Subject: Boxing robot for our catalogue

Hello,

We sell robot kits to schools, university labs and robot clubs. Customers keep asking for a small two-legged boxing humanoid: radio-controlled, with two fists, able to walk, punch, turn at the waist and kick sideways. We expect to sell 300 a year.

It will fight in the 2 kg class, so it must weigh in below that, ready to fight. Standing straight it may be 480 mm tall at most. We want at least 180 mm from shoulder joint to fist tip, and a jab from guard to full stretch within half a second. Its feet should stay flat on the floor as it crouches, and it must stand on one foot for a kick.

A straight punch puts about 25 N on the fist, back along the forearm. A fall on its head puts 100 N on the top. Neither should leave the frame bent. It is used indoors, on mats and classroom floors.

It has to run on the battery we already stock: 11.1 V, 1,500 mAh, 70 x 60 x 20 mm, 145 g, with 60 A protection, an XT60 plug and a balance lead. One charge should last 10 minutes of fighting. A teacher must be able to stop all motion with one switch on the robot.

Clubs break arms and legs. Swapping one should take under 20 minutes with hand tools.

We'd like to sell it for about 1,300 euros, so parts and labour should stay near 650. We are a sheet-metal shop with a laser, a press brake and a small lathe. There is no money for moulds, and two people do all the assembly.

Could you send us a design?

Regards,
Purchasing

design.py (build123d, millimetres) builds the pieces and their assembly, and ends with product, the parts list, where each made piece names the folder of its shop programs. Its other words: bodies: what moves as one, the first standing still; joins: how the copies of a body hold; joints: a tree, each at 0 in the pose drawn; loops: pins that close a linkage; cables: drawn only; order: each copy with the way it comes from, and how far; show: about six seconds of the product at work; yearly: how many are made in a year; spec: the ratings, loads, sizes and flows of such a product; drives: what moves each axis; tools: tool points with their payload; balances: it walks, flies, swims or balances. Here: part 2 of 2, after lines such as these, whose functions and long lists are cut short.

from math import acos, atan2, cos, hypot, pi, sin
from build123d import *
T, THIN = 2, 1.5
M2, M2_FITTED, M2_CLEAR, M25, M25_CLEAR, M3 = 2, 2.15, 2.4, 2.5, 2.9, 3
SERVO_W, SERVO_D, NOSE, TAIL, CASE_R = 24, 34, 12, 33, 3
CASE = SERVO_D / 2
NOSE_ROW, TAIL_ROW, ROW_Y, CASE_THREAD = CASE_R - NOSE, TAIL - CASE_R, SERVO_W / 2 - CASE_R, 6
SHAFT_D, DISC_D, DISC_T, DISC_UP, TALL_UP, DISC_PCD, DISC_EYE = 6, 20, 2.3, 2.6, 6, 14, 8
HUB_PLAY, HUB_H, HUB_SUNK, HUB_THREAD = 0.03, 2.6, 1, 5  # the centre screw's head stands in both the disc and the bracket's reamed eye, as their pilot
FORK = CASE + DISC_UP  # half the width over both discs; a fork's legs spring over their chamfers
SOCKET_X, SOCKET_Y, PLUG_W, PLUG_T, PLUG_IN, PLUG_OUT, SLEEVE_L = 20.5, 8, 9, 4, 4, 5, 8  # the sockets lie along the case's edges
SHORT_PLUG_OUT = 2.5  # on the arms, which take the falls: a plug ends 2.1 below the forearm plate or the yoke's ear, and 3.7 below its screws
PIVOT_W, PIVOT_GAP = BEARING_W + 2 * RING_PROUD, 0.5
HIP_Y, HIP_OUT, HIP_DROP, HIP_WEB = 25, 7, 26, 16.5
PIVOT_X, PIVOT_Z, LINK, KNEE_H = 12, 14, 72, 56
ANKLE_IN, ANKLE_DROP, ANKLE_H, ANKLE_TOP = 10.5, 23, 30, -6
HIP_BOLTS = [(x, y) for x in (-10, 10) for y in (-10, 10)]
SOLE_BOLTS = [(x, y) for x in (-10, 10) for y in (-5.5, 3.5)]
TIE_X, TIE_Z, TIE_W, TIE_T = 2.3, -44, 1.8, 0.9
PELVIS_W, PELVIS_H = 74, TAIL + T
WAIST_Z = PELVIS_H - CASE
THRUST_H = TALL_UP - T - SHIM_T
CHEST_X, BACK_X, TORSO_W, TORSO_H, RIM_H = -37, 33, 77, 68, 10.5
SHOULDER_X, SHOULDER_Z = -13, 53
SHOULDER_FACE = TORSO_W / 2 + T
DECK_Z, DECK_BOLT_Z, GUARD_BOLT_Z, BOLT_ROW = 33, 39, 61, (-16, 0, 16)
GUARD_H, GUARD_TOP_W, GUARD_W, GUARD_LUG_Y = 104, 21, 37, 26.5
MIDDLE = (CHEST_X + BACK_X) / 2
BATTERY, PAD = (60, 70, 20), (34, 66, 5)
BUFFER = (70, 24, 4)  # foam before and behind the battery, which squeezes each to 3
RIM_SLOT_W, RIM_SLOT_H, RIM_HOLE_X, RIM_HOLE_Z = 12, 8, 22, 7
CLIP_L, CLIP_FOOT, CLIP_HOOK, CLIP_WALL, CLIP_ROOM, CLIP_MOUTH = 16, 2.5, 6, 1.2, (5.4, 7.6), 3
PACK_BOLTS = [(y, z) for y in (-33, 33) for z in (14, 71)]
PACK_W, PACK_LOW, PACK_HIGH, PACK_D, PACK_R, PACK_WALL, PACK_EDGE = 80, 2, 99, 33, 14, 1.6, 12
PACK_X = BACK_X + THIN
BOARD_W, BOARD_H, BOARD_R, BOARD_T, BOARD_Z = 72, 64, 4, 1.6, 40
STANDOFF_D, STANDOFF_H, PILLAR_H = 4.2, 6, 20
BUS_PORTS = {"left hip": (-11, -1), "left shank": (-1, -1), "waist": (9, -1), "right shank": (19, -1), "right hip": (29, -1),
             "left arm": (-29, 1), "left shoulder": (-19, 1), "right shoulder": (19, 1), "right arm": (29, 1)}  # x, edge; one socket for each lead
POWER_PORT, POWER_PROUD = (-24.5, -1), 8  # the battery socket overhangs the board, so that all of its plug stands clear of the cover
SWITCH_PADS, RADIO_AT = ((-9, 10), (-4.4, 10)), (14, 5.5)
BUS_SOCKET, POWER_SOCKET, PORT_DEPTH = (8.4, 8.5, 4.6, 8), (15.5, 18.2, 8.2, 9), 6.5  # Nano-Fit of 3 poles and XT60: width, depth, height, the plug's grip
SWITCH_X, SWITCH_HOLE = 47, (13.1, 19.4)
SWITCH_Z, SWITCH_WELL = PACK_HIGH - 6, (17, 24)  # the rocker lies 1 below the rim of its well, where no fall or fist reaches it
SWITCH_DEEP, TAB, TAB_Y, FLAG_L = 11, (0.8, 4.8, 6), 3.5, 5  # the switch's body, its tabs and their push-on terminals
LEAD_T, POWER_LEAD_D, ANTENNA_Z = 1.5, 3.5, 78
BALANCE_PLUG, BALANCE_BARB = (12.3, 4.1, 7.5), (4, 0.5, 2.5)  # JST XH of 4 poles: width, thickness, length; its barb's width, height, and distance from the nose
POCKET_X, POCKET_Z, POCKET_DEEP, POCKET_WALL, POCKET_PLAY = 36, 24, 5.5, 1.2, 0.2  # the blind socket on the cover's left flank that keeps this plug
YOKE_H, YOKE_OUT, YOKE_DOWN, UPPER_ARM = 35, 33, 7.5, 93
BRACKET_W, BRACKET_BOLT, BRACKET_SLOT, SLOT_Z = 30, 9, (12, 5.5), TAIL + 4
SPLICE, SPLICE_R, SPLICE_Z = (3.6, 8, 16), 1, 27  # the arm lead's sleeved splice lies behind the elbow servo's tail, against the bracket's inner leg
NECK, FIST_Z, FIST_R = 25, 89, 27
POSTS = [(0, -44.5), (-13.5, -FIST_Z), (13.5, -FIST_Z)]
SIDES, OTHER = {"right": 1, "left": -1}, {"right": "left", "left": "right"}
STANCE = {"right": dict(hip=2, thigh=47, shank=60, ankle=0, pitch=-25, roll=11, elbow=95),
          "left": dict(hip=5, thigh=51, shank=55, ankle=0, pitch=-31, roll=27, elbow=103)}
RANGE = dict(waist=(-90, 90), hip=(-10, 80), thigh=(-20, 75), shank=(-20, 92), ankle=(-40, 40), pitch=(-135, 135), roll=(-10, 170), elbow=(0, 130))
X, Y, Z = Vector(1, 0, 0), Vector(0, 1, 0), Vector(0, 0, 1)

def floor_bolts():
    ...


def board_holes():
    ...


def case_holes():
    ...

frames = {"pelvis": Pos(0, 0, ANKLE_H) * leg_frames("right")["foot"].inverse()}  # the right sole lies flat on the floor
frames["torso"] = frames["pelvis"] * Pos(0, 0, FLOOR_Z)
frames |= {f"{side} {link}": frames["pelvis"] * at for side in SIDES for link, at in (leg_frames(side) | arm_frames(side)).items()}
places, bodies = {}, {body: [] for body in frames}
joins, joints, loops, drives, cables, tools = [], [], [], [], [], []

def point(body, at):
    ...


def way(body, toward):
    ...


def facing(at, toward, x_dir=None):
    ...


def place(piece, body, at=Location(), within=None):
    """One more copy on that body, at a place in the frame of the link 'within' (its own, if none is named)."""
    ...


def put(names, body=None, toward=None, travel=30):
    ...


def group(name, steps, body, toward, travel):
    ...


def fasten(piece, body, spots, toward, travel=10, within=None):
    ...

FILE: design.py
def on_disc(body, at, toward, single=False):
    """The centre screw pilots a bracket on its disc. Four screws follow, or eight longer ones where one disc carries the whole joint."""
    u, v = [d for d in (X, Y, Z) if not d.dot(toward)]
    spots = [Vector(at) + (u * cos(k * pi / 4) + v * sin(k * pi / 4)) * (DISC_PCD / 2) for k in range(8) if single or k % 2]
    return [fasten("Hub screw", body, [Vector(at) - toward * (T + HUB_SUNK)], toward), fasten("Case screw" if single else "Short screw", body, spots, toward)]


def on_discs(body, at, axis):
    return [step for s in (1, -1) for step in on_disc(body, Vector(at) + axis * (s * (FORK + T)), axis * s)]


servos, splices, ties = {}, {}, []


def servo(name, body, at, tail, driven, turns, output="Servo output", case="Servo case"):
    """A servo whose case is on 'body' and whose discs turn with the body 'turns'; gives both copies."""
    seat = facing(at, driven, tail)
    axis = (frames[turns].inverse() * frames[body] * Pos(*at)).position
    servos[name] = (body, seat, [place(case, body, seat), place(output, turns, facing(axis, driven, tail))])
    return servos[name][2]


def on_case(name, face, spots, thick=T, piece="Case screw"):
    body, seat, _ = servos[name]
    return fasten(piece, body, [(seat * Pos(x, y, face * (CASE + thick))).position for x, y in spots], Plane(seat).z_dir * face)


def on_tail(name, face, thick=T):
    """A servo that is held by its tail alone takes countersunk screws, which carry its torque by their cones."""
    return on_case(name, face, TAIL_HOLES, thick, "Sunk case screw")


def hinge(name, on, moves, body, at, axis):
    joints.append({"name": name, "type": "hinge", "on": on, "moves": moves, "at": point(body, at), "axis": way(body, axis)})


def driven_hinge(name, on, moves, at, axis, kind, now):
    """On one foot in the stance a shank servo holds 1.07 N m, between rated and peak; for a held kick the controller straightens that leg to 35 degrees and 0.71 N m."""
    hinge(name, on, moves, moves, at, axis)
    joints[-1]["range"] = [limit - now for limit in RANGE[kind]]
    drives.append({"joint": name, "by": servos[name][2], "rated": 0.8, "peak": 2.45, "speed": 360, "brake": False})  # at 12 V, a charged battery


def pivot(fork, outer, body, x, z, face):
    """Bonds a bearing into each leg of the copy 'fork', which is on the body 'outer'.
    A screw clamps its inner ring to the tapped leg of 'body', whose half width is 'face', and a nut locks the screw."""
    steps = []
    for s in (1, -1):
        seat = facing((x, s * face, z), Y * s)
        rings = [place("Bearing outer ring", outer, seat, body), place("Bearing inner ring", body, seat)]
        joins.append([rings[0], fork, "glue"])
        steps += [put(rings, body, Y * s, 6), fasten("Pivot screw", body, [(x, s * (face + PIVOT_W), z)], Y * s),
                  fasten("Pivot nut", body, [(x, s * (face - T), z)], Y * -s, 4)]
    return steps


def thrust_bearing(body, turns, at, toward):
    """The ring goes on first. With the disc pulled out to the end of its float, a depth gauge reads the step from the disc's face down to the ring.
    The shim is peeled to the next foil under that reading, and laid on with its greased, solid half to the ring."""
    seat = facing(at, toward)
    return [put(place("Thrust ring", body, seat), body, toward, 10), put(place("Thrust shim", turns, seat * Pos(0, 0, THRUST_H), body), body, toward, 10)]


NOSE_HOLES, TAIL_HOLES = case_holes()[:2], case_holes()[2:]


def build_pelvis():
    steps = [put(place("Pelvis top", "pelvis")),
             put(servo("waist", "pelvis", (0, 0, WAIST_Z), X, Z, "torso", "Single servo output"), "pelvis", -Z),
             on_case("waist", 1, case_holes())]
    for side, s in SIDES.items():
        steps += [put(servo(f"{side} hip roll", "pelvis", (0, s * HIP_Y, 0), Z, -X, f"{side} hip", case="Painted servo case"), "pelvis", -Z), on_tail(f"{side} hip roll", -1)]
    steps += [put(place("Pelvis front", "pelvis"), "pelvis", -X), on_case("waist", -1, NOSE_HOLES), *[on_tail(f"{side} hip roll", 1) for side in SIDES],
              *thrust_bearing("pelvis", "torso", (0, 0, PELVIS_H + T), Z)]
    driven_hinge("waist", "pelvis", "torso", (0, 0, 0), Z, "waist", 0)
    return steps


def build_torso():
    def sunk(x, z, toward):
        return fasten("Sunk screw", "torso", [(x, y, z) for y in BOLT_ROW], toward)

    def under(spots):
        return fasten("Short screw", "torso", [(x, y, 0) for x, y in spots], -Z)

    def padded(piece, x, inward, travel):
        wall, buffer = place(piece, "torso"), place("Battery buffer", "torso", facing((x + inward.X * T, 0, T + PAD[2] + BUFFER[1] / 2), inward, Y))
        joins.append([buffer, wall, "glue"])
        return group(piece.lower(), [put(wall), put(buffer, "torso", inward, 10)], "torso", -inward, travel)

    floor, pad = place("Torso floor", "torso"), place("Battery pad", "torso", Pos(MIDDLE, 0, T))
    joins.append([pad, floor, "glue"])
    steps = [put(floor, "torso", Z, 15), *on_disc("torso", (0, 0, T), Z, single=True), put(pad, "torso", Z, 12),
             *padded("Chest plate", CHEST_X, X, 30), under(floor_bolts()[:2]),
             put(place("Battery deck", "torso", Pos(MIDDLE, 0, 0)), "torso", X, 70), sunk(CHEST_X, DECK_BOLT_Z, -X)]
    for side, s in SIDES.items():
        name = f"{side} shoulder pitch"
        parts = servo(name, "torso", (SHOULDER_X, s * (SHOULDER_FACE - CASE), SHOULDER_Z), X, Y * s, f"{side} shoulder", "Single servo output", "Painted servo case")
        plug(name, Z * s)  # the two face each other, one high and one low; each is plugged on the bench and comes out with its servo
        steps += [{"group": name, "steps": [put(parts), plugs[name][0]]}, {"put": ["@" + name], "path": [way("torso", X * 6), way("torso", Z * 40)]}, on_case(name, 1, NOSE_HOLES)]
    steps += [*padded("Back plate", BACK_X, -X, 55), under(floor_bolts()[2:]), sunk(BACK_X, DECK_BOLT_Z, X),
              *[on_case(f"{side} shoulder pitch", 1, TAIL_HOLES) for side in SIDES]]
    return steps + [put(place("Top guard", "torso", Pos(MIDDLE, 0, 0)), "torso", Z), sunk(CHEST_X, GUARD_BOLT_Z, -X), sunk(BACK_X, GUARD_BOLT_Z, X)]


def build_leg(side):
    s, a = SIDES[side], STANCE[side]
    hip, thigh, knee, shank, ankle, foot = (f"{side} {link}" for link in ("hip", "thigh", "knee", "shank", "ankle", "foot"))
    outward = Rot(0, 0, 90 - s * 90)
    thigh_axis, shank_axis = (PIVOT_X, 0, -HIP_DROP - PIVOT_Z), (PIVOT_X, 0, PIVOT_Z - KNEE_H)

    def rear_link(body, turns):
        parts = [put(servo(f"{body} swing", body, (0, 0, 0), -Z, Y * -s, turns)), put(place("Rear link", body), body, -Z, 15),
                 *[on_tail(f"{body} swing", face) for face in (1, -1)]]
        ties.append(place("Cable tie", body, facing((0, s * (CASE + T), TIE_Z), Z * s, X)))
        joins.append([ties[-1], parts[1]["put"][0], "tie"])
        return group(f"{body} drive", parts, body, -Z, 30)

    def front_link(body, upper, lower):
        link = place("Front link", body)
        return [put(link, knee, -X, 45), *pivot(link, body, *upper, FORK + T), *pivot(link, body, *lower, FORK + T)]

    steps = [put(place("Hip yoke", hip, Pos(0, -s * HIP_OUT, 0) * outward)), put(place("Hip cheeks", hip), hip, -Z, 10),
             fasten("Sunk screw", hip, [(x, y, -HIP_WEB - 2 * T) for x, y in HIP_BOLTS], -Z),
             *rear_link(thigh, hip), *on_discs(hip, thigh_axis, Y)]
    bracket = place("Knee", knee)
    steps += [put(bracket, knee, -Z), *pivot(bracket, knee, thigh, 0, -LINK, CASE + T), *rear_link(shank, knee), *on_discs(knee, shank_axis, Y)]
    bracket, name = place(f"{side.title()} ankle bracket", ankle), f"{side} ankle roll"
    block = [put(bracket), put(servo(name, ankle, (0, -s * ANKLE_IN, -ANKLE_DROP), Y * s, -X, foot, case="Painted servo case"), ankle, -Z, 15),
             *[on_case(name, face, [(x, -s * ROW_Y) for x in (NOSE_ROW, TAIL_ROW)]) for face in (1, -1)]]
    steps += [*group(ankle, block, ankle, -Z, 35), *pivot(bracket, ankle, shank, 0, -LINK, CASE + T),
              *front_link(f"{thigh} link", (hip, -PIVOT_X, -HIP_DROP), (knee, -PIVOT_X, 0)),
              *front_link(f"{shank} link", (knee, -PIVOT_X, -KNEE_H), (ankle, -PIVOT_X, 0))]
    shoe = [put(place("Foot bracket", foot, outward)), put(place("Sole", foot, Pos(0, 0, -ANKLE_H) * outward), foot, -Z, 10),
            fasten("Sunk screw", foot, [(x, s * y, -ANKLE_H) for x, y in SOLE_BOLTS], -Z)]
    steps += [*group(foot, shoe, foot, -Z, 25), *on_discs(foot, (0, 0, 0), X)]

    driven_hinge(f"{side} hip roll", "pelvis", hip, (0, -s * HIP_OUT, 0), X * s, "hip", a["hip"])
    joints[-1]["after"] = {f"{side} shoulder roll": 70, f"{OTHER[side]} hip roll": 15}  # the arm is lifted and the other leg spread, to let this one pass
    driven_hinge(f"{thigh} swing", hip, thigh, (0, 0, 0), Y, "thigh", a["thigh"])
    hinge(f"{knee} pivot", thigh, knee, thigh, (0, 0, -LINK), -Y)
    driven_hinge(f"{shank} swing", knee, shank, (0, 0, 0), -Y, "shank", a["shank"])
    hinge(f"{ankle} pivot", shank, ankle, shank, (0, 0, -LINK), Y)
    driven_hinge(name, ankle, foot, (0, 0, 0), X * s, "ankle", a["ankle"])
    for link, upper, lower in ((f"{thigh} link", hip, knee), (f"{shank} link", knee, ankle)):
        hinge(f"{link} pivot", upper, link, link, (0, 0, 0), Y)
        loops.append({"between": [link, lower], "at": point(link, (0, 0, -LINK)), "axis": way(link, Y)})
    return [*group(f"{side} leg", steps, hip, -Z, 30), *on_discs(hip, (0, -s * HIP_OUT, 0), X)]


def splice_mouth(s):
    return Vector((SERVO_W + SPLICE[0]) / 2, -s * (CASE - SPLICE[1] / 2), SPLICE_Z - UPPER_ARM)


def build_arm(side):
    s, a = SIDES[side], STANCE[side]
    shoulder, arm, forearm = f"{side} shoulder", f"{side} upper arm", f"{side} forearm"
    roll, elbow, joint_z = f"{side} shoulder roll", f"{side} elbow", -UPPER_ARM / 2
    upper, lower = place("Arm bracket", arm), place("Arm bracket", arm, facing((0, 0, -UPPER_ARM), -Z, Y))
    splices[side] = place("Lead splice", arm, Pos(splice_mouth(s)))
    ties.append(place("Splice tie", arm, facing((0, 0, SLOT_Z - UPPER_ARM), Z * -s, X)))
    joins.extend([ties[-1], copy, "tie"] for copy in (splices[side], lower))
    steps = [put(upper), put(lower, arm, -Z, 10),
             fasten("Sunk screw", arm, [(x, 0, joint_z + THIN) for x in (-BRACKET_BOLT, BRACKET_BOLT)], Z),
             fasten("Sunk screw", arm, [(0, y, joint_z - THIN) for y in (-BRACKET_BOLT, BRACKET_BOLT)], -Z),
             put(servo(roll, arm, (0, 0, 0), -Z, -X, shoulder, case="Painted servo case"), arm, Z, 15), *[on_tail(roll, face, THIN) for face in (1, -1)],
             put(servo(elbow, arm, (0, 0, -UPPER_ARM), Z, Y * -s, forearm), arm, -Z, 15), *[on_tail(elbow, face, THIN) for face in (1, -1)],
             on_case(elbow, -1, NOSE_HOLES, 0, "Small screw")]  # the case's own, in its free corners
    glove = [put(place("Fist", forearm, facing((0, FORK, 0), -Y, X))),
             put([place("Fist post", forearm, facing((x, FORK, z), -Y)) for x, z in POSTS], forearm, Y, 45)]
    for n in (1, -1):
        glove += [put(place("Forearm plate", forearm, facing((0, n * FORK, 0), Y * n, X * -n)), forearm, Y * n, 10),
                  fasten("Button screw", forearm, [(x, n * (FORK + T), z) for x, z in POSTS], Y * n)]
    steps += [*group(forearm, glove, forearm, -Z, 30), *on_discs(forearm, (0, 0, 0), Y)]

    driven_hinge(f"{shoulder} pitch", "torso", shoulder, (0, 0, 0), Y, "pitch", a["pitch"])
    driven_hinge(roll, shoulder, arm, (0, 0, 0), X * s, "roll", a["roll"])
    driven_hinge(elbow, arm, forearm, (0, 0, 0), Y, "elbow", a["elbow"])
    tools.append({"on": glove[0]["put"][0], "at": point(forearm, (0, 0, -FIST_Z)), "payload_kg": 0.1})
    return [*thrust_bearing("torso", shoulder, (SHOULDER_X, s * (SHOULDER_FACE + T), SHOULDER_Z), Y * s),
            put(place("Shoulder yoke", shoulder, Rot(0, 0, 90 - s * 90)), shoulder, Y * s, 15), *on_disc(shoulder, (0, s * T, 0), Y * s, single=True),
            *group(f"{side} arm", steps, shoulder, Y * s, 40), *on_discs(shoulder, (0, s * YOKE_OUT, -YOKE_DOWN), X)]


plugs = {}
RED, BLACK = "#d8202c plastic", "black plastic"
BOARD = facing((BACK_X + STANDOFF_H, 0, BOARD_Z), X, Y)
PLUG_ENDS = {"Servo plug": [(0, 0, PLUG_OUT)], "Short plug": [(0, 0, SHORT_PLUG_OUT)], "Branch plug": [(k * LEAD_T, 0, PLUG_OUT + SLEEVE_L) for k in (-1, 1)]}


def plug(name, near, piece="Servo plug"):
    """Plugs a servo, in that one of its two sockets which lies toward 'near': gives where each lead leaves."""
    body, seat, (case, _) = servos[name]
    at = seat * facing((SOCKET_X, SOCKET_Y if Plane(seat).y_dir.dot(near) > 0 else -SOCKET_Y, -CASE), -Z, X)
    copy, out = place(piece, body, at), Plane(at).z_dir
    joins.append([copy, case, "press"])  # its friction lock is drawn as a tight fit
    plugs[name] = (put(copy, body, out, PLUG_IN + 2), [(body, (at * Pos(*end)).position, out) for end in PLUG_ENDS[piece]])
    return plugs[name][1]


def port(kind, size, x, edge, proud=0):
    """A socket on the board's edge with its plug: the socket's copy, the step that fits the plug, and where the lead leaves."""
    at = BOARD * facing((x, edge * (BOARD_H / 2 + proud), BOARD_T + size[2] / 2), Y * edge, X * -edge)
    socket, copy = place(f"{kind} socket", "torso", at), place(f"{kind} plug", "torso", at)
    joins.extend([[socket, "Controller board-1", "solder"], [copy, socket, "press"]])  # the bus plugs latch, and the XT60 grips by its pins
    return socket, put(copy, "torso", Z * edge, PORT_DEPTH + 1), ("torso", at.position + Z * (edge * size[3]), Z * edge)


def lead(start, between, end, d=LEAD_T, finish=BLACK):
    """A cable from one plug through points (body, place, direction) to another."""
    through = [start, *between, (end[0], end[1], Vector(end[2]) * -1)]
    cables.append({"d": d, "finish": finish, "through": [[body, point(body, at), way(body, Vector(toward).normalized())] for body, at, toward in through]})


def build_backpack():
    base, rear = place("Backpack base", "torso", facing((BACK_X, 0, 0), X, Y)), BACK_X + STANDOFF_H + BOARD_T
    standoffs = [place("Standoff", "torso", facing((BACK_X, y, z), X)) for y, z in board_holes()]
    joins.extend([standoff, base, "press"] for standoff in standoffs)  # self-clinching; their heads aren't drawn
    board = place("Controller board", "torso", BOARD)
    return [*group("backpack base", [put(base), put(standoffs, "torso", -X, 8)], "torso", X, 10),
            fasten("Small screw", "torso", [(PACK_X, y, z) for y, z in PACK_BOLTS], X),  # they end 0.5 inside the back plate, short of the battery's bay
            *group("controller", [put(board), put([socket for socket, _, _ in ports.values()], "torso", X, 5)], "torso", X, 10),
            fasten("Pillar", "torso", [(rear, y, z) for y, z in board_holes()], X), *[ports[name][1] for name in BUS_PORTS]]


def close_backpack():
    cover = place("Backpack", "torso", facing((PACK_X, 0, 0), X, Y))
    switch = place("Main switch", "torso", facing((SWITCH_X, 0, SWITCH_Z), Z, Y))
    antenna = place("Antenna", "torso", facing((PACK_X + PACK_D - PACK_WALL, 0, ANTENNA_Z), X, Y))
    terminals = [place("Switch terminal", "torso", Pos(SWITCH_X, y, SWITCH_Z - SWITCH_DEEP)) for y in (-TAB_Y, TAB_Y)]
    joins.extend([[switch, cover, "snap"], [antenna, cover, "glue"], *[[terminal, switch, "press"] for terminal in terminals]])  # the switch's barbs aren't drawn
    seat = BACK_X + STANDOFF_H + BOARD_T + PILLAR_H + 2
    return [*group("cover", [put(cover), put(antenna, "torso", -X, 35), put(switch, "torso", Z, 25), put(terminals, "torso", -Z, TAB[2] + 1)], "torso", X, 35),
            fasten("Button screw", "torso", [(seat, y, z) for y, z in board_holes()], X, 14)]


def fit_battery():
    """It slides in from the left between its buffers, over the rim, and is pressed down onto its pad; no screw tip stands in its bay.
    To change it, the left arm is raised, its plugs are pulled, its leads lifted out of their clip, and the strap is peeled open by its tab."""
    screwed = Vector(MIDDLE + RIM_HOLE_X, -TORSO_W / 2, 0)
    battery, strap = place("Battery", "torso", Pos(MIDDLE, 0, T + PAD[2])), place("Battery strap", "torso", Pos(MIDDLE, 0, 0))
    joins.extend([strap, copy, "tie"] for copy in (battery, "Torso floor-1"))  # it closes by hook and loop, and is drawn as a ring
    return [put(place("Lead clip", "torso", Pos(screwed)), "torso", -Y, 10), fasten("Sunk screw", "torso", [screwed + (0, -CLIP_FOOT, RIM_HOLE_Z)], -Y),
            {"put": [battery], "path": [way("torso", Z * (RIM_H - T - PAD[2] + 0.2)), way("torso", Y * -80)]}, {"put": [strap], "in_place": "wound"}]


ports = {name: port("Bus", BUS_SOCKET, *at) for name, at in BUS_PORTS.items()} | {"battery": port("Power", POWER_SOCKET, *POWER_PORT, POWER_PROUD)}

# Every screw is locked: with removable threadlocker in metal, and with a cyanoacrylate locker for plastics in the servo cases.
# Faces that lie on a disc, a thrust ring or a shim are left unpainted: four screws then hold 4 N m by friction, and eight 8 N m.
# A limb comes off by the screws of its first discs, the torso by the four under its floor, the cover by four; fuses and board lie under it.
order = [*build_pelvis(), *build_torso(), *build_backpack(), *close_backpack(), *fit_battery(),
         *build_leg("right"), *build_leg("left"), *build_arm("right"), *build_arm("left")]

# Supply and signals, sized for a full battery: a servo stalls at 2.7 A on 12 V, so at 2.84 A on 12.6 V, and all fifteen at 42.6 A.
#   A fight draws some 6 A. Each servo lets go by itself after 2 s at stall.
#   Battery, 11.1 V (12.6 full), 67 A, with its own protection at 60 A: 14 AWG silicone leads, XT60 plug of 60 A, 40 A blade fuse on the board.
#   Servo rail, 11.1 V, 43 A: two MOSFETs of 60 A each switch it softly onto the board's planes.
#   The main switch is the stop: it carries only the MOSFETs' gate current, and opening it, or breaking its lead, cuts every drive.
#   Logic rail, 3.3 V, 0.5 A: step-down converter; feeds the radio controller, inertial sensor, bus buffers and buzzer.
#   Each servo holds its own motor driver and 12-bit encoder, and has no brake; a flat lead of three 20 AWG wires brings it power and the 1 Mbit/s bus.
#   Each of the nine leads has its own socket of 6.5 A, with one wire in each contact, and its own fuse: 6.3 A for two servos (5.7 A), 3.15 A for one.
#   A lead to two servos branches in a splice, so no servo plug of 3 A carries more than 2.84 A: on a leg behind the first plug, on an arm tied to its bracket.
#   The battery's leads lie ahead of the fuse, so they are short and clipped to the floor's rim, where neither hip nor arm reaches them at any angle.
#   Hip socket - hip roll and thigh; shank socket - shank and ankle; arm socket - elbow and shoulder roll; shoulder socket - shoulder pitch; waist socket - waist.
#   Each plug sits in the socket away from its joint's swinging bracket, which stays 1.4 clear of it at the ankle's limit, and 2 or more at all others.

# Each arm's lead hangs in two loops outside it, from the board to the splice and on to the shoulder; a short branch feeds the elbow.
# Places and directions on the upper arm, y outward
INTO_SPLICE, OUT_OF_SPLICE = [((14, 18, -75), (-0.2, -1, 0)), ((14, -3, -76), -Y)], [((14, -3, -74), Y), ((14, 18, -73), Y)]
ARM_SLACK = {"right": ([((34, 10, 0), (-0.1, 1, -0.5)), ((30, 52, -33), (-0.3, 0.3, -1)), ((17, 46, -68), (-0.3, -1, -0.7)), *INTO_SPLICE],
                       [*OUT_OF_SPLICE, ((16, 40, -61), (0.5, 0.3, 1)), ((26, 38, -35), (0.5, -0.5, 1)), ((32, 17, -21), (0, -1, 0.2))]),
             "left": ([((36, 2, -30), (-0.2, 0.8, -1)), ((25, 35, -68), (-0.3, 0.3, -1)), ((12, 34, -110), (-0.3, 0.2, -1)), ((2, 66, -133), (-0.2, 1, 0.2)),
                       ((0, 72, -112), (0, -0.6, 1)), ((6, 50, -85), (0.2, -1, 0.8)), *INTO_SPLICE],
                      [*OUT_OF_SPLICE, ((13, 46, -64), (0.4, 0.3, 1)), ((23, 40, -41), (0.6, -0.7, 1)), ((32, 17, -22), (0, -1, 0.3))])}
ELBOW_BRANCH = [((14, -3, -78), (0, 1, -0.1)), ((15, 23, -83), (0, 1, 0.3)), ((13, 27.5, -78), (-0.5, 0.1, 1)), ((10, 25, -73), (-0.6, -1, 0.5))]

fitted = len(plugs)
for side, s in SIDES.items():
    hip, thigh, knee, shank, ankle = (f"{side} {link}" for link in ("hip", "thigh", "knee", "shank", "ankle"))
    arm, tied = f"{side} upper arm", (TIE_X, s * (CASE + T + LEAD_T / 2), TIE_Z)
    arrives, leaves = plug(f"{hip} roll", Y * -s, "Branch plug")
    lead(ports[hip][2], [("torso", (48, BUS_PORTS[hip][0], -14), (0.6, 0, -1)), ("pelvis", (56, s * 20, -6), (-0.1, s * 0.1, -1)), ("pelvis", (47, s * 21, -17), (-1, 0, 0)),
                         ("pelvis", (39, s * 18, 6), Z)], arrives)
    lead(leaves, [("pelvis", (38, s * 27, 18), (0, s, -0.8)), ("pelvis", (33, s * 36, 0), (-0.3, s * 0.3, -1)), (hip, (28, s * 25, -26), (-0.3, s * 0.6, -1)),
                  (thigh, (9, s * 32, -8), (-0.2, s * 0.1, -1))], *plug(f"{thigh} swing", X))
    arrives, leaves = plug(f"{shank} swing", X, "Branch plug")
    # The shank's lead follows waist, hip and thigh at once, by a wide loop behind the hip, and the knee by a second one beside it
    lead(ports[shank][2], [("torso", (49, BUS_PORTS[shank][0], -14), (0.6, 0, -1)), ("pelvis", (67, s * 29, -20), -Z), (hip, (44, -s * 20, -68), (-1, s * 0.4, -0.4)),
                           (thigh, (21, s * 17, -10), (-0.4, s, -0.7)), (thigh, (10, s * 25, -31), (-0.7, -s * 0.2, -1)), (thigh, tied, -Z), (thigh, (2, s * 30, -63), (0, s * 0.7, -1)),
                           (knee, (4, s * 41, -24), (0.2, s * 0.2, -1)), (shank, (7, s * 41, -7), (0.3, -s * 0.1, -1))], arrives)
    lead(leaves, [(shank, (8, s * 35, -28), (-0.1, -s * 0.2, -1)), (shank, tied, -Z), (ankle, (20, s * 28, 13), (0.9, 0, -0.8)), (ankle, (33, s * 17, -6), (0, -s * 0.6, -1))],
         *plug(f"{ankle} roll", Z))
    branches, arrives, leaves = ((arm, splice_mouth(s) + Y * (s * k * 2), -Z) for k in (-1, 0, 1))
    down, up, short = ([(arm, (a, s * b, c), (u, s * v, w)) for (a, b, c), (u, v, w) in loop] for loop in (*ARM_SLACK[side], ELBOW_BRANCH))
    lead(branches, short, *plug(f"{side} elbow", X, "Short plug"))
    lead(ports[f"{side} arm"][2], [("torso", (43, s * 38, 97), (0, s, 0)), ("torso", (46, s * 49, 80), (0.2, s * 0.4, -1)), *down], arrives)
    lead(leaves, up, *plug(f"{side} shoulder roll", Y * s, "Short plug"))
    into = {"right": [("torso", (14, 7, 84), (-0.7, -1, -0.8)), ("torso", (7.5, -3.8, 67), -Z)],
            "left": [("torso", (21, -5, 79), (0, 0.8, -1)), ("torso", (21, 3, 54), -Z), ("torso", (13.5, 3.8, 45), -X)]}[side]
    lead(ports[f"{side} shoulder"][2], [("torso", (42, s * 25.5, 93), (-0.2, s * 0.3, 1)), ("torso", (34, s * 26, 100), (-1, -s * 0.2, 0)), *into], *plugs[f"{side} shoulder pitch"][1])
lead(ports["waist"][2], [("torso", (45, 8, -14), (0.2, 0, -1)), ("pelvis", (48, 5, -8), (0, 0, -1)), ("pelvis", (34, 4, -21), (-1, 0, 0))], *plug("waist", Y))

# The battery's leads loop out of its left end and run back through the clip, the main pair next to the rim and the balance lead outside it.
balance = place("Balance plug", "torso", facing((POCKET_X + POCKET_DEEP, -PACK_W / 2, POCKET_Z), -X, -Z))
joins.append([balance, "Backpack-1", "snap"])
clip_x, clip_y, pack_end = MIDDLE + RIM_HOLE_X - CLIP_L + 4 + CLIP_HOOK / 2, -TORSO_W / 2 - CLIP_FOOT, -BATTERY[1] / 2
cap = ports["battery"][2][1] + (0, -POWER_SOCKET[0] / 2, POWER_SOCKET[3] / 2)
for k, finish in ((1, RED), (-1, BLACK)):
    aside, above = Vector(1.3, 0, 1.4) * k, Z * (k * CLIP_ROOM[1] / 4)
    lead(("torso", aside + (-26.5, pack_end, 20), -Y),
         [("torso", aside + (-24, -44, 17.5), (0.6, -1, -0.7)), ("torso", aside + (-17.5, -48, 11), (1, 0, -0.85)), ("torso", above + (-8, -47, 6), (1, 0.4, -0.4)),
          ("torso", above + (clip_x, clip_y - POWER_LEAD_D / 2, CLIP_ROOM[1] / 2), X), ("torso", above + (33, -42, -2), (1, 0.2, -0.35))],
         ("torso", above + cap, (-0.35, -1, 0)), POWER_LEAD_D, finish)
    lead(("torso", (-28 + k, pack_end, 14), -Y),
         [("torso", (-31 + k, -44, 7), (-0.3, -0.3, -1)), ("torso", (-19, -46, -5.5 + k), X), ("torso", (-2, -47.5, -0.5 + k), (1, 0.15, 0.5)),
          ("torso", (clip_x, clip_y - CLIP_ROOM[0] + 0.6 * LEAD_T, CLIP_ROOM[1] / 2 + k), X), ("torso", (23 - k, -45, 14 + k), (0.5, 0.2, 1))],
         ("torso", (POCKET_X + POCKET_DEEP - BALANCE_PLUG[2], -(PACK_W + BALANCE_PLUG[1]) / 2, POCKET_Z + 2.5 * k), -X), LEAD_T, finish)

# The leads to the cover lie in loops, long enough to lift it off and pull their terminals
for (u, v), y in zip(SWITCH_PADS, (TAB_Y, -TAB_Y)):
    loop = [("torso", (54, u, 40), (0.4, 0, -1)), ("torso", (57, 6, 25 - y), (0.1, 1, 0)), ("torso", (58, 18 + y, 42), (0.1, 0, 1)), ("torso", (61, y / 2, 68), Z)]
    lead(("torso", (BOARD * Pos(u, v, BOARD_T)).position, X), loop, ("torso", (SWITCH_X + FLAG_L, y, SWITCH_Z - SWITCH_DEEP - 5), X), 1.6, RED)
lead(("torso", (BOARD * Pos(RADIO_AT[0] + 6, RADIO_AT[1] + 4, BOARD_T + 3.5)).position, X),  # from the radio module's own U.FL socket, which isn't drawn
     [("torso", (54, 24, 44), (1, 0, -1)), ("torso", (63.5, 10, 30), -Y), ("torso", (64, -16, 50), (0, -0.1, 1))], ("torso", (PACK_X + PACK_D - PACK_WALL - 0.95, -14, ANTENNA_Z), Vector(0, -0.3, -1)), 1.1, "grey plastic")
order += [*[step for step, _ in list(plugs.values())[fitted:]], *[put(splice, f"{side} upper arm", X, 10) for side, splice in splices.items()],
          {"put": ties, "in_place": "wound"}, put(balance, "torso", -X, POCKET_DEEP + 1), ports["battery"][1]]

if __name__ == "__main__":
    def copies(piece):
        shape = globals()["make_" + piece.lower().replace(" ", "_")]()
        return [at * shape for at in places[piece]]

    assembly = Compound(children=[
        *copies("Pelvis top"),  # Pelvis top
        *copies("Pelvis front"),  # Pelvis front
        *copies("Thrust ring"),  # Thrust ring
        *copies("Torso floor"),  # Torso floor
        *copies("Chest plate"),  # Chest plate
        *copies("Back plate"),  # Back plate
        *copies("Battery deck"),  # Battery deck
        *copies("Top guard"),  # Top guard
        *copies("Backpack base"),  # Backpack base
        *copies("Backpack"),  # Backpack
        *copies("Controller board"),  # Controller board
        *copies("Battery pad"),  # Battery pad
        *copies("Battery buffer"),  # Battery buffer
        *copies("Lead clip"),  # Lead clip
        *copies("Hip yoke"),  # Hip yoke
        *copies("Hip cheeks"),  # Hip cheeks
        *copies("Rear link"),  # Rear link
        *copies("Front link"),  # Front link
        *copies("Knee"),  # Knee
        *copies("Right ankle bracket"),  # Right ankle bracket
        *copies("Left ankle bracket"),  # Left ankle bracket
        *copies("Foot bracket"),  # Foot bracket
        *copies("Sole"),  # Sole
        *copies("Shoulder yoke"),  # Shoulder yoke
        *copies("Arm bracket"),  # Arm bracket
        *copies("Forearm plate"),  # Forearm plate
        *copies("Fist"),  # Fist
        *copies("Fist post"),  # Fist post
        *copies("Servo case"),  # Servo case
        *copies("Painted servo case"),  # Painted servo case
        *copies("Servo output"),  # Servo output
        *copies("Single servo output"),  # Single servo output
        *copies("Thrust shim"),  # Thrust shim
        *copies("Bearing outer ring"),  # Bearing outer ring
        *copies("Bearing inner ring"),  # Bearing inner ring
        *copies("Battery"),  # Battery
        *copies("Battery strap"),  # Battery strap
        *copies("Main switch"),  # Main switch
        *copies("Switch terminal"),  # Switch terminal
        *copies("Antenna"),  # Antenna
        *copies("Cable tie"),  # Cable tie
        *copies("Splice tie"),  # Splice tie
        *copies("Lead splice"),  # Lead splice
        *copies("Power socket"),  # Power socket
        *copies("Power plug"),  # Power plug
        *copies("Balance plug"),  # Balance plug
        *copies("Bus socket"),  # Bus socket
        *copies("Bus plug"),  # Bus plug
        *copies("Servo plug"),  # Servo plug
        *copies("Short plug"),  # Short plug
        *copies("Branch plug"),  # Branch plug
        *copies("Standoff"),  # Standoff
        *copies("Pillar"),  # Pillar
        *copies("Small screw"),  # Small screw
        *copies("Short screw"),  # Short screw
        *copies("Case screw"),  # Case screw
        *copies("Sunk screw"),  # Sunk screw
        *copies("Sunk case screw"),  # Sunk case screw
        *copies("Hub screw"),  # Hub screw
        *copies("Button screw"),  # Button screw
        *copies("Pivot screw"),  # Pivot screw
        *copies("Pivot nut"),  # Pivot nut
    ])

YELLOW = "#e8b400 paint"
SERVO = "serial bus servo 45 x 24 x 34, 12 V 2.45 N m, 2.7 A at stall, 300:1 metal gears, steel shaft"
BEARING = "flanged ball bearing MF83ZZ 3 x 8 x 3 with extended inner ring"


def made(piece, material, finish, **more):
    return {piece: {"folder": piece.lower().replace(" ", "_"), "material": material, "finish": finish, **more}}


def tapped(d, pitch, *spans):
    return [{"male": False, "d": d, "pitch": pitch, "from": list(a), "to": list(b)} for a, b in spans]


def disc_threads(height, faces):
    spots = [(DISC_PCD / 2 * cos(k * pi / 4), DISC_PCD / 2 * sin(k * pi / 4)) for k in range(8)]
    return (tapped(M2, 0.4, *[((x, y, s * (CASE + height)), (x, y, s * (CASE + DISC_UP - DISC_T))) for x, y in spots for s in faces])
            + tapped(M3, 0.5, *[((0, 0, s * (CASE + height - HUB_SUNK)), (0, 0, s * (CASE + height - HUB_SUNK - HUB_THREAD - 1))) for s in faces]))


AXES = dict(hip="hip roll", thigh="thigh swing", shank="shank swing", ankle="ankle roll", pitch="shoulder pitch", roll="shoulder roll", elbow="elbow")
GUARD, STRAIGHT, HOOK = dict(pitch=20, roll=12, elbow=115), dict(pitch=85, roll=0, elbow=5), dict(pitch=10, roll=85, elbow=90)
CHAMBER, KICK = dict(hip=35, thigh=70, shank=80, ankle=0), dict(hip=65, thigh=10, shank=10, ankle=20)


def move(seconds, waist, **sides):
    angles = {f"{side} {AXES[axis]}": sides.get(side, {}).get(axis, now) - now for side in SIDES for axis, now in STANCE[side].items()}
    return {"move": {"waist": waist} | angles, "seconds": seconds}


CASE_THREADS = tapped(M2, 0.4, *[((x, y, s * CASE), (x, y, s * (CASE - CASE_THREAD))) for x, y in case_holes() for s in (1, -1)])
FOLDED = ("Pelvis top", "Pelvis front", "Torso floor", "Chest plate", "Back plate", "Battery deck", "Top guard", "Hip yoke", "Hip cheeks", "Rear link",
          "Front link", "Knee", "Right ankle bracket", "Left ankle bracket", "Foot bracket", "Shoulder yoke", "Arm bracket")
FLAT = ("Sole", "Forearm plate", "Backpack base")

product = {
    "name": "Small boxing humanoid robot",
    "yearly": 300,
    "pieces": {
        **{name: entry for piece in FOLDED for name, entry in made(piece, "aluminium 5052-H32", YELLOW).items()},
        **{name: entry for piece in FLAT for name, entry in made(piece, "aluminium 6061-T6", YELLOW).items()},
        **made("Thrust ring", "acetal (POM)", "#e8b400 plastic"),
        **made("Backpack", "PA12", YELLOW),
        **made("Controller board", "FR4", "green plastic"),

        **made("Battery pad", "foam", "black foam"),
        **made("Battery buffer", "foam", "black foam"),
        **made("Lead clip", "PA12", YELLOW),
        **made("Fist", "foam", "#f2eaea plastic"),
        **made("Fist post", "aluminium 6061-T6", "aluminium"),
        "Servo case": {"bought": SERVO, "finish": "#26262a plastic", "material": "PA6-GF30", "grams": 48, "threads": CASE_THREADS},
        "Painted servo case": {"bought": SERVO, "finish": "#c9a400 paint", "material": "PA6-GF30", "grams": 48, "threads": CASE_THREADS},
        "Servo output": {"bought": SERVO, "finish": "aluminium", "material": "aluminium 6061-T6", "grams": 9, "threads": disc_threads(DISC_UP, (1, -1))},
        "Single servo output": {"bought": SERVO, "finish": "aluminium", "material": "aluminium 6061-T6", "grams": 9, "threads": disc_threads(TALL_UP, (1,))},
        "Thrust shim": {"bought": "laminated shim ring 20.2 x 35 x 1, stainless, half solid and half peelable foils of 0.025", "finish": "steel", "material": "stainless steel 304", "grams": 3.8},
        "Bearing outer ring": {"bought": BEARING, "finish": "steel", "material": "bearing steel 100Cr6", "grams": 0.6},
        "Bearing inner ring": {"bought": BEARING, "finish": "steel", "material": "bearing steel 100Cr6", "grams": 0.2},
        "Battery": {"bought": "lithium-polymer pack 3S 11.1 V 1500 mAh 45C with 60 A protection board and thermistor, 70 x 60 x 20", "finish": "#1238c8 plastic", "material": "PVC", "grams": 145},
        "Battery strap": {"bought": "hook-and-loop strap 10 x 210 with pull tab", "finish": "#1238c8 fabric", "material": "fabric", "grams": 1},
        "Main switch": {"bought": "snap-in rocker switch KCD1, 6 A", "finish": "#1c2a55 plastic", "material": "PA6", "grams": 4},
        "Switch terminal": {"bought": "insulated flag receptacle 4.8 x 0.8 for 0.5 mm2", "finish": "blue plastic", "material": "PA6", "grams": 0.6},
        "Antenna": {"bought": "self-adhesive 2.4 GHz film antenna with 100 mm U.FL lead", "finish": "black plastic", "material": "PET", "grams": 0.5},
        "Cable tie": {"bought": "nylon cable tie 1.8 x 71", "finish": "black plastic", "material": "PA6", "grams": 0.1},
        "Splice tie": {"bought": "nylon cable tie 1.8 x 71", "finish": "#e8b400 plastic", "material": "PA6", "grams": 0.1},
        "Lead splice": {"bought": "crimped splice of a 20 AWG Y-lead, in adhesive-lined shrink sleeve", "finish": "#e8b400 plastic", "material": "LDPE", "grams": 0.5},
        "Power socket": {"bought": "XT60PW-M right-angle connector, 60 A", "finish": "yellow plastic", "material": "PA6", "grams": 4},
        "Power plug": {"bought": "XT60-F plug with right-angle cap, 60 A", "finish": "yellow plastic", "material": "PA6", "grams": 4},
        "Balance plug": {"bought": "JST XH balance plug, 4 poles at 2.5, on the battery's lead", "finish": "white plastic", "material": "PA6", "grams": 0.4},
        "Bus socket": {"bought": "Nano-Fit 105313 right-angle header, 3 poles, 6.5 A", "finish": "black plastic", "material": "PA6", "grams": 0.5},
        "Bus plug": {"bought": "Nano-Fit 105307 latching plug, 3 poles, 6.5 A on 20 AWG", "finish": "black plastic", "material": "PA6", "grams": 0.5},
        "Servo plug": {"bought": "keyed servo bus plug, 3 poles at 2.5, 3 A, 5 A for moments", "finish": "white plastic", "material": "PA6", "grams": 0.3},
        "Short plug": {"bought": "keyed servo bus plug, 3 poles at 2.5, 3 A, low housing", "finish": "white plastic", "material": "PA6", "grams": 0.2},
        "Branch plug": {"bought": "keyed servo bus plug, 3 poles at 2.5, 3 A, on the sleeved splice of a 20 AWG Y-lead", "finish": "white plastic", "material": "PA6", "grams": 0.6},
        "Standoff": {"bought": "STANDOFF M2.5x6"},
        "Pillar": {"bought": "hexagon spacer M2.5 x 20, male-female, 5 across flats", "finish": "aluminium", "material": "aluminium 6061-T6", "grams": 1.2,
                   "threads": [{"male": True, "d": M25, "pitch": 0.45, "from": [0, 0, 0], "to": [0, 0, -6]}, *tapped(M25, 0.45, ((0, 0, PILLAR_H), (0, 0, PILLAR_H - 8)))]},
        "Small screw": {"bought": "ISO7045 M2x3", "finish": "zinc steel"},
        "Short screw": {"bought": "ISO7045 M2x4", "finish": YELLOW},
        "Case screw": {"bought": "ISO7045 M2x6", "finish": YELLOW},
        "Sunk screw": {"bought": "ISO10642 M2x4", "finish": YELLOW},
        "Sunk case screw": {"bought": "ISO10642 M2x6", "finish": YELLOW},
        "Hub screw": {"bought": "servo disc centre screw M3 x 5 with pilot head 8, hexagon socket 2", "finish": YELLOW, "material": "bolt steel 23MnB4", "grams": 1.2,
                      "threads": [{"male": True, "d": M3, "pitch": 0.5, "from": [0, 0, 0], "to": [0, 0, -HUB_THREAD]}]},
        "Button screw": {"bought": "ISO7380 M2.5x8", "finish": "zinc steel"},
        "Pivot screw": {"bought": "ISO7380 M3x8", "finish": "zinc steel"},
        "Pivot nut": {"bought": "ISO4035 M3", "finish": YELLOW},
    },
    "bodies": bodies, "joins": joins, "joints": joints, "loops": loops, "drives": drives, "tools": tools, "cables": cables, "order": order,
    "balances": True,
    "show": [
        move(0.4, 0, right=GUARD, left=GUARD),
        move(0.4, -25, right=GUARD, left=STRAIGHT),  # jab
        move(0.5, 45, right=STRAIGHT, left=GUARD),  # cross
        move(0.6, -50, right=GUARD, left=HOOK),
        move(0.6, 50, right=HOOK, left=GUARD),
        move(0.5, 0, right=HOOK | CHAMBER, left=GUARD),
        move(0.4, 0, right=HOOK | KICK, left=GUARD),  # side kick
        move(0.4, 0, right=HOOK | CHAMBER, left=GUARD),
        move(0.4, 0, right=GUARD, left=GUARD),
        move(0.4, 0, right=GUARD, left=HOOK | CHAMBER),
        move(0.4, 0, right=GUARD, left=HOOK | KICK),
        move(0.4, 0, right=GUARD, left=HOOK | CHAMBER),
        move(0.3, 0, right=GUARD, left=GUARD),
        move(0.4, 0),
    ],
    "spec": {"grams": 1900,
             "volts": 11.1,
             "loads": [{"on": tool["on"], "newtons": 25, "at": tool["at"], "way": way(f"{side} forearm", Z)} for side, tool in zip(SIDES, tools)]  # a punch at stall torque
             + [{"on": "Top guard-1", "newtons": 100, "at": point("torso", (MIDDLE + 3, 0, GUARD_H)), "way": way("torso", -Z)}]},  # a fall on its head
}
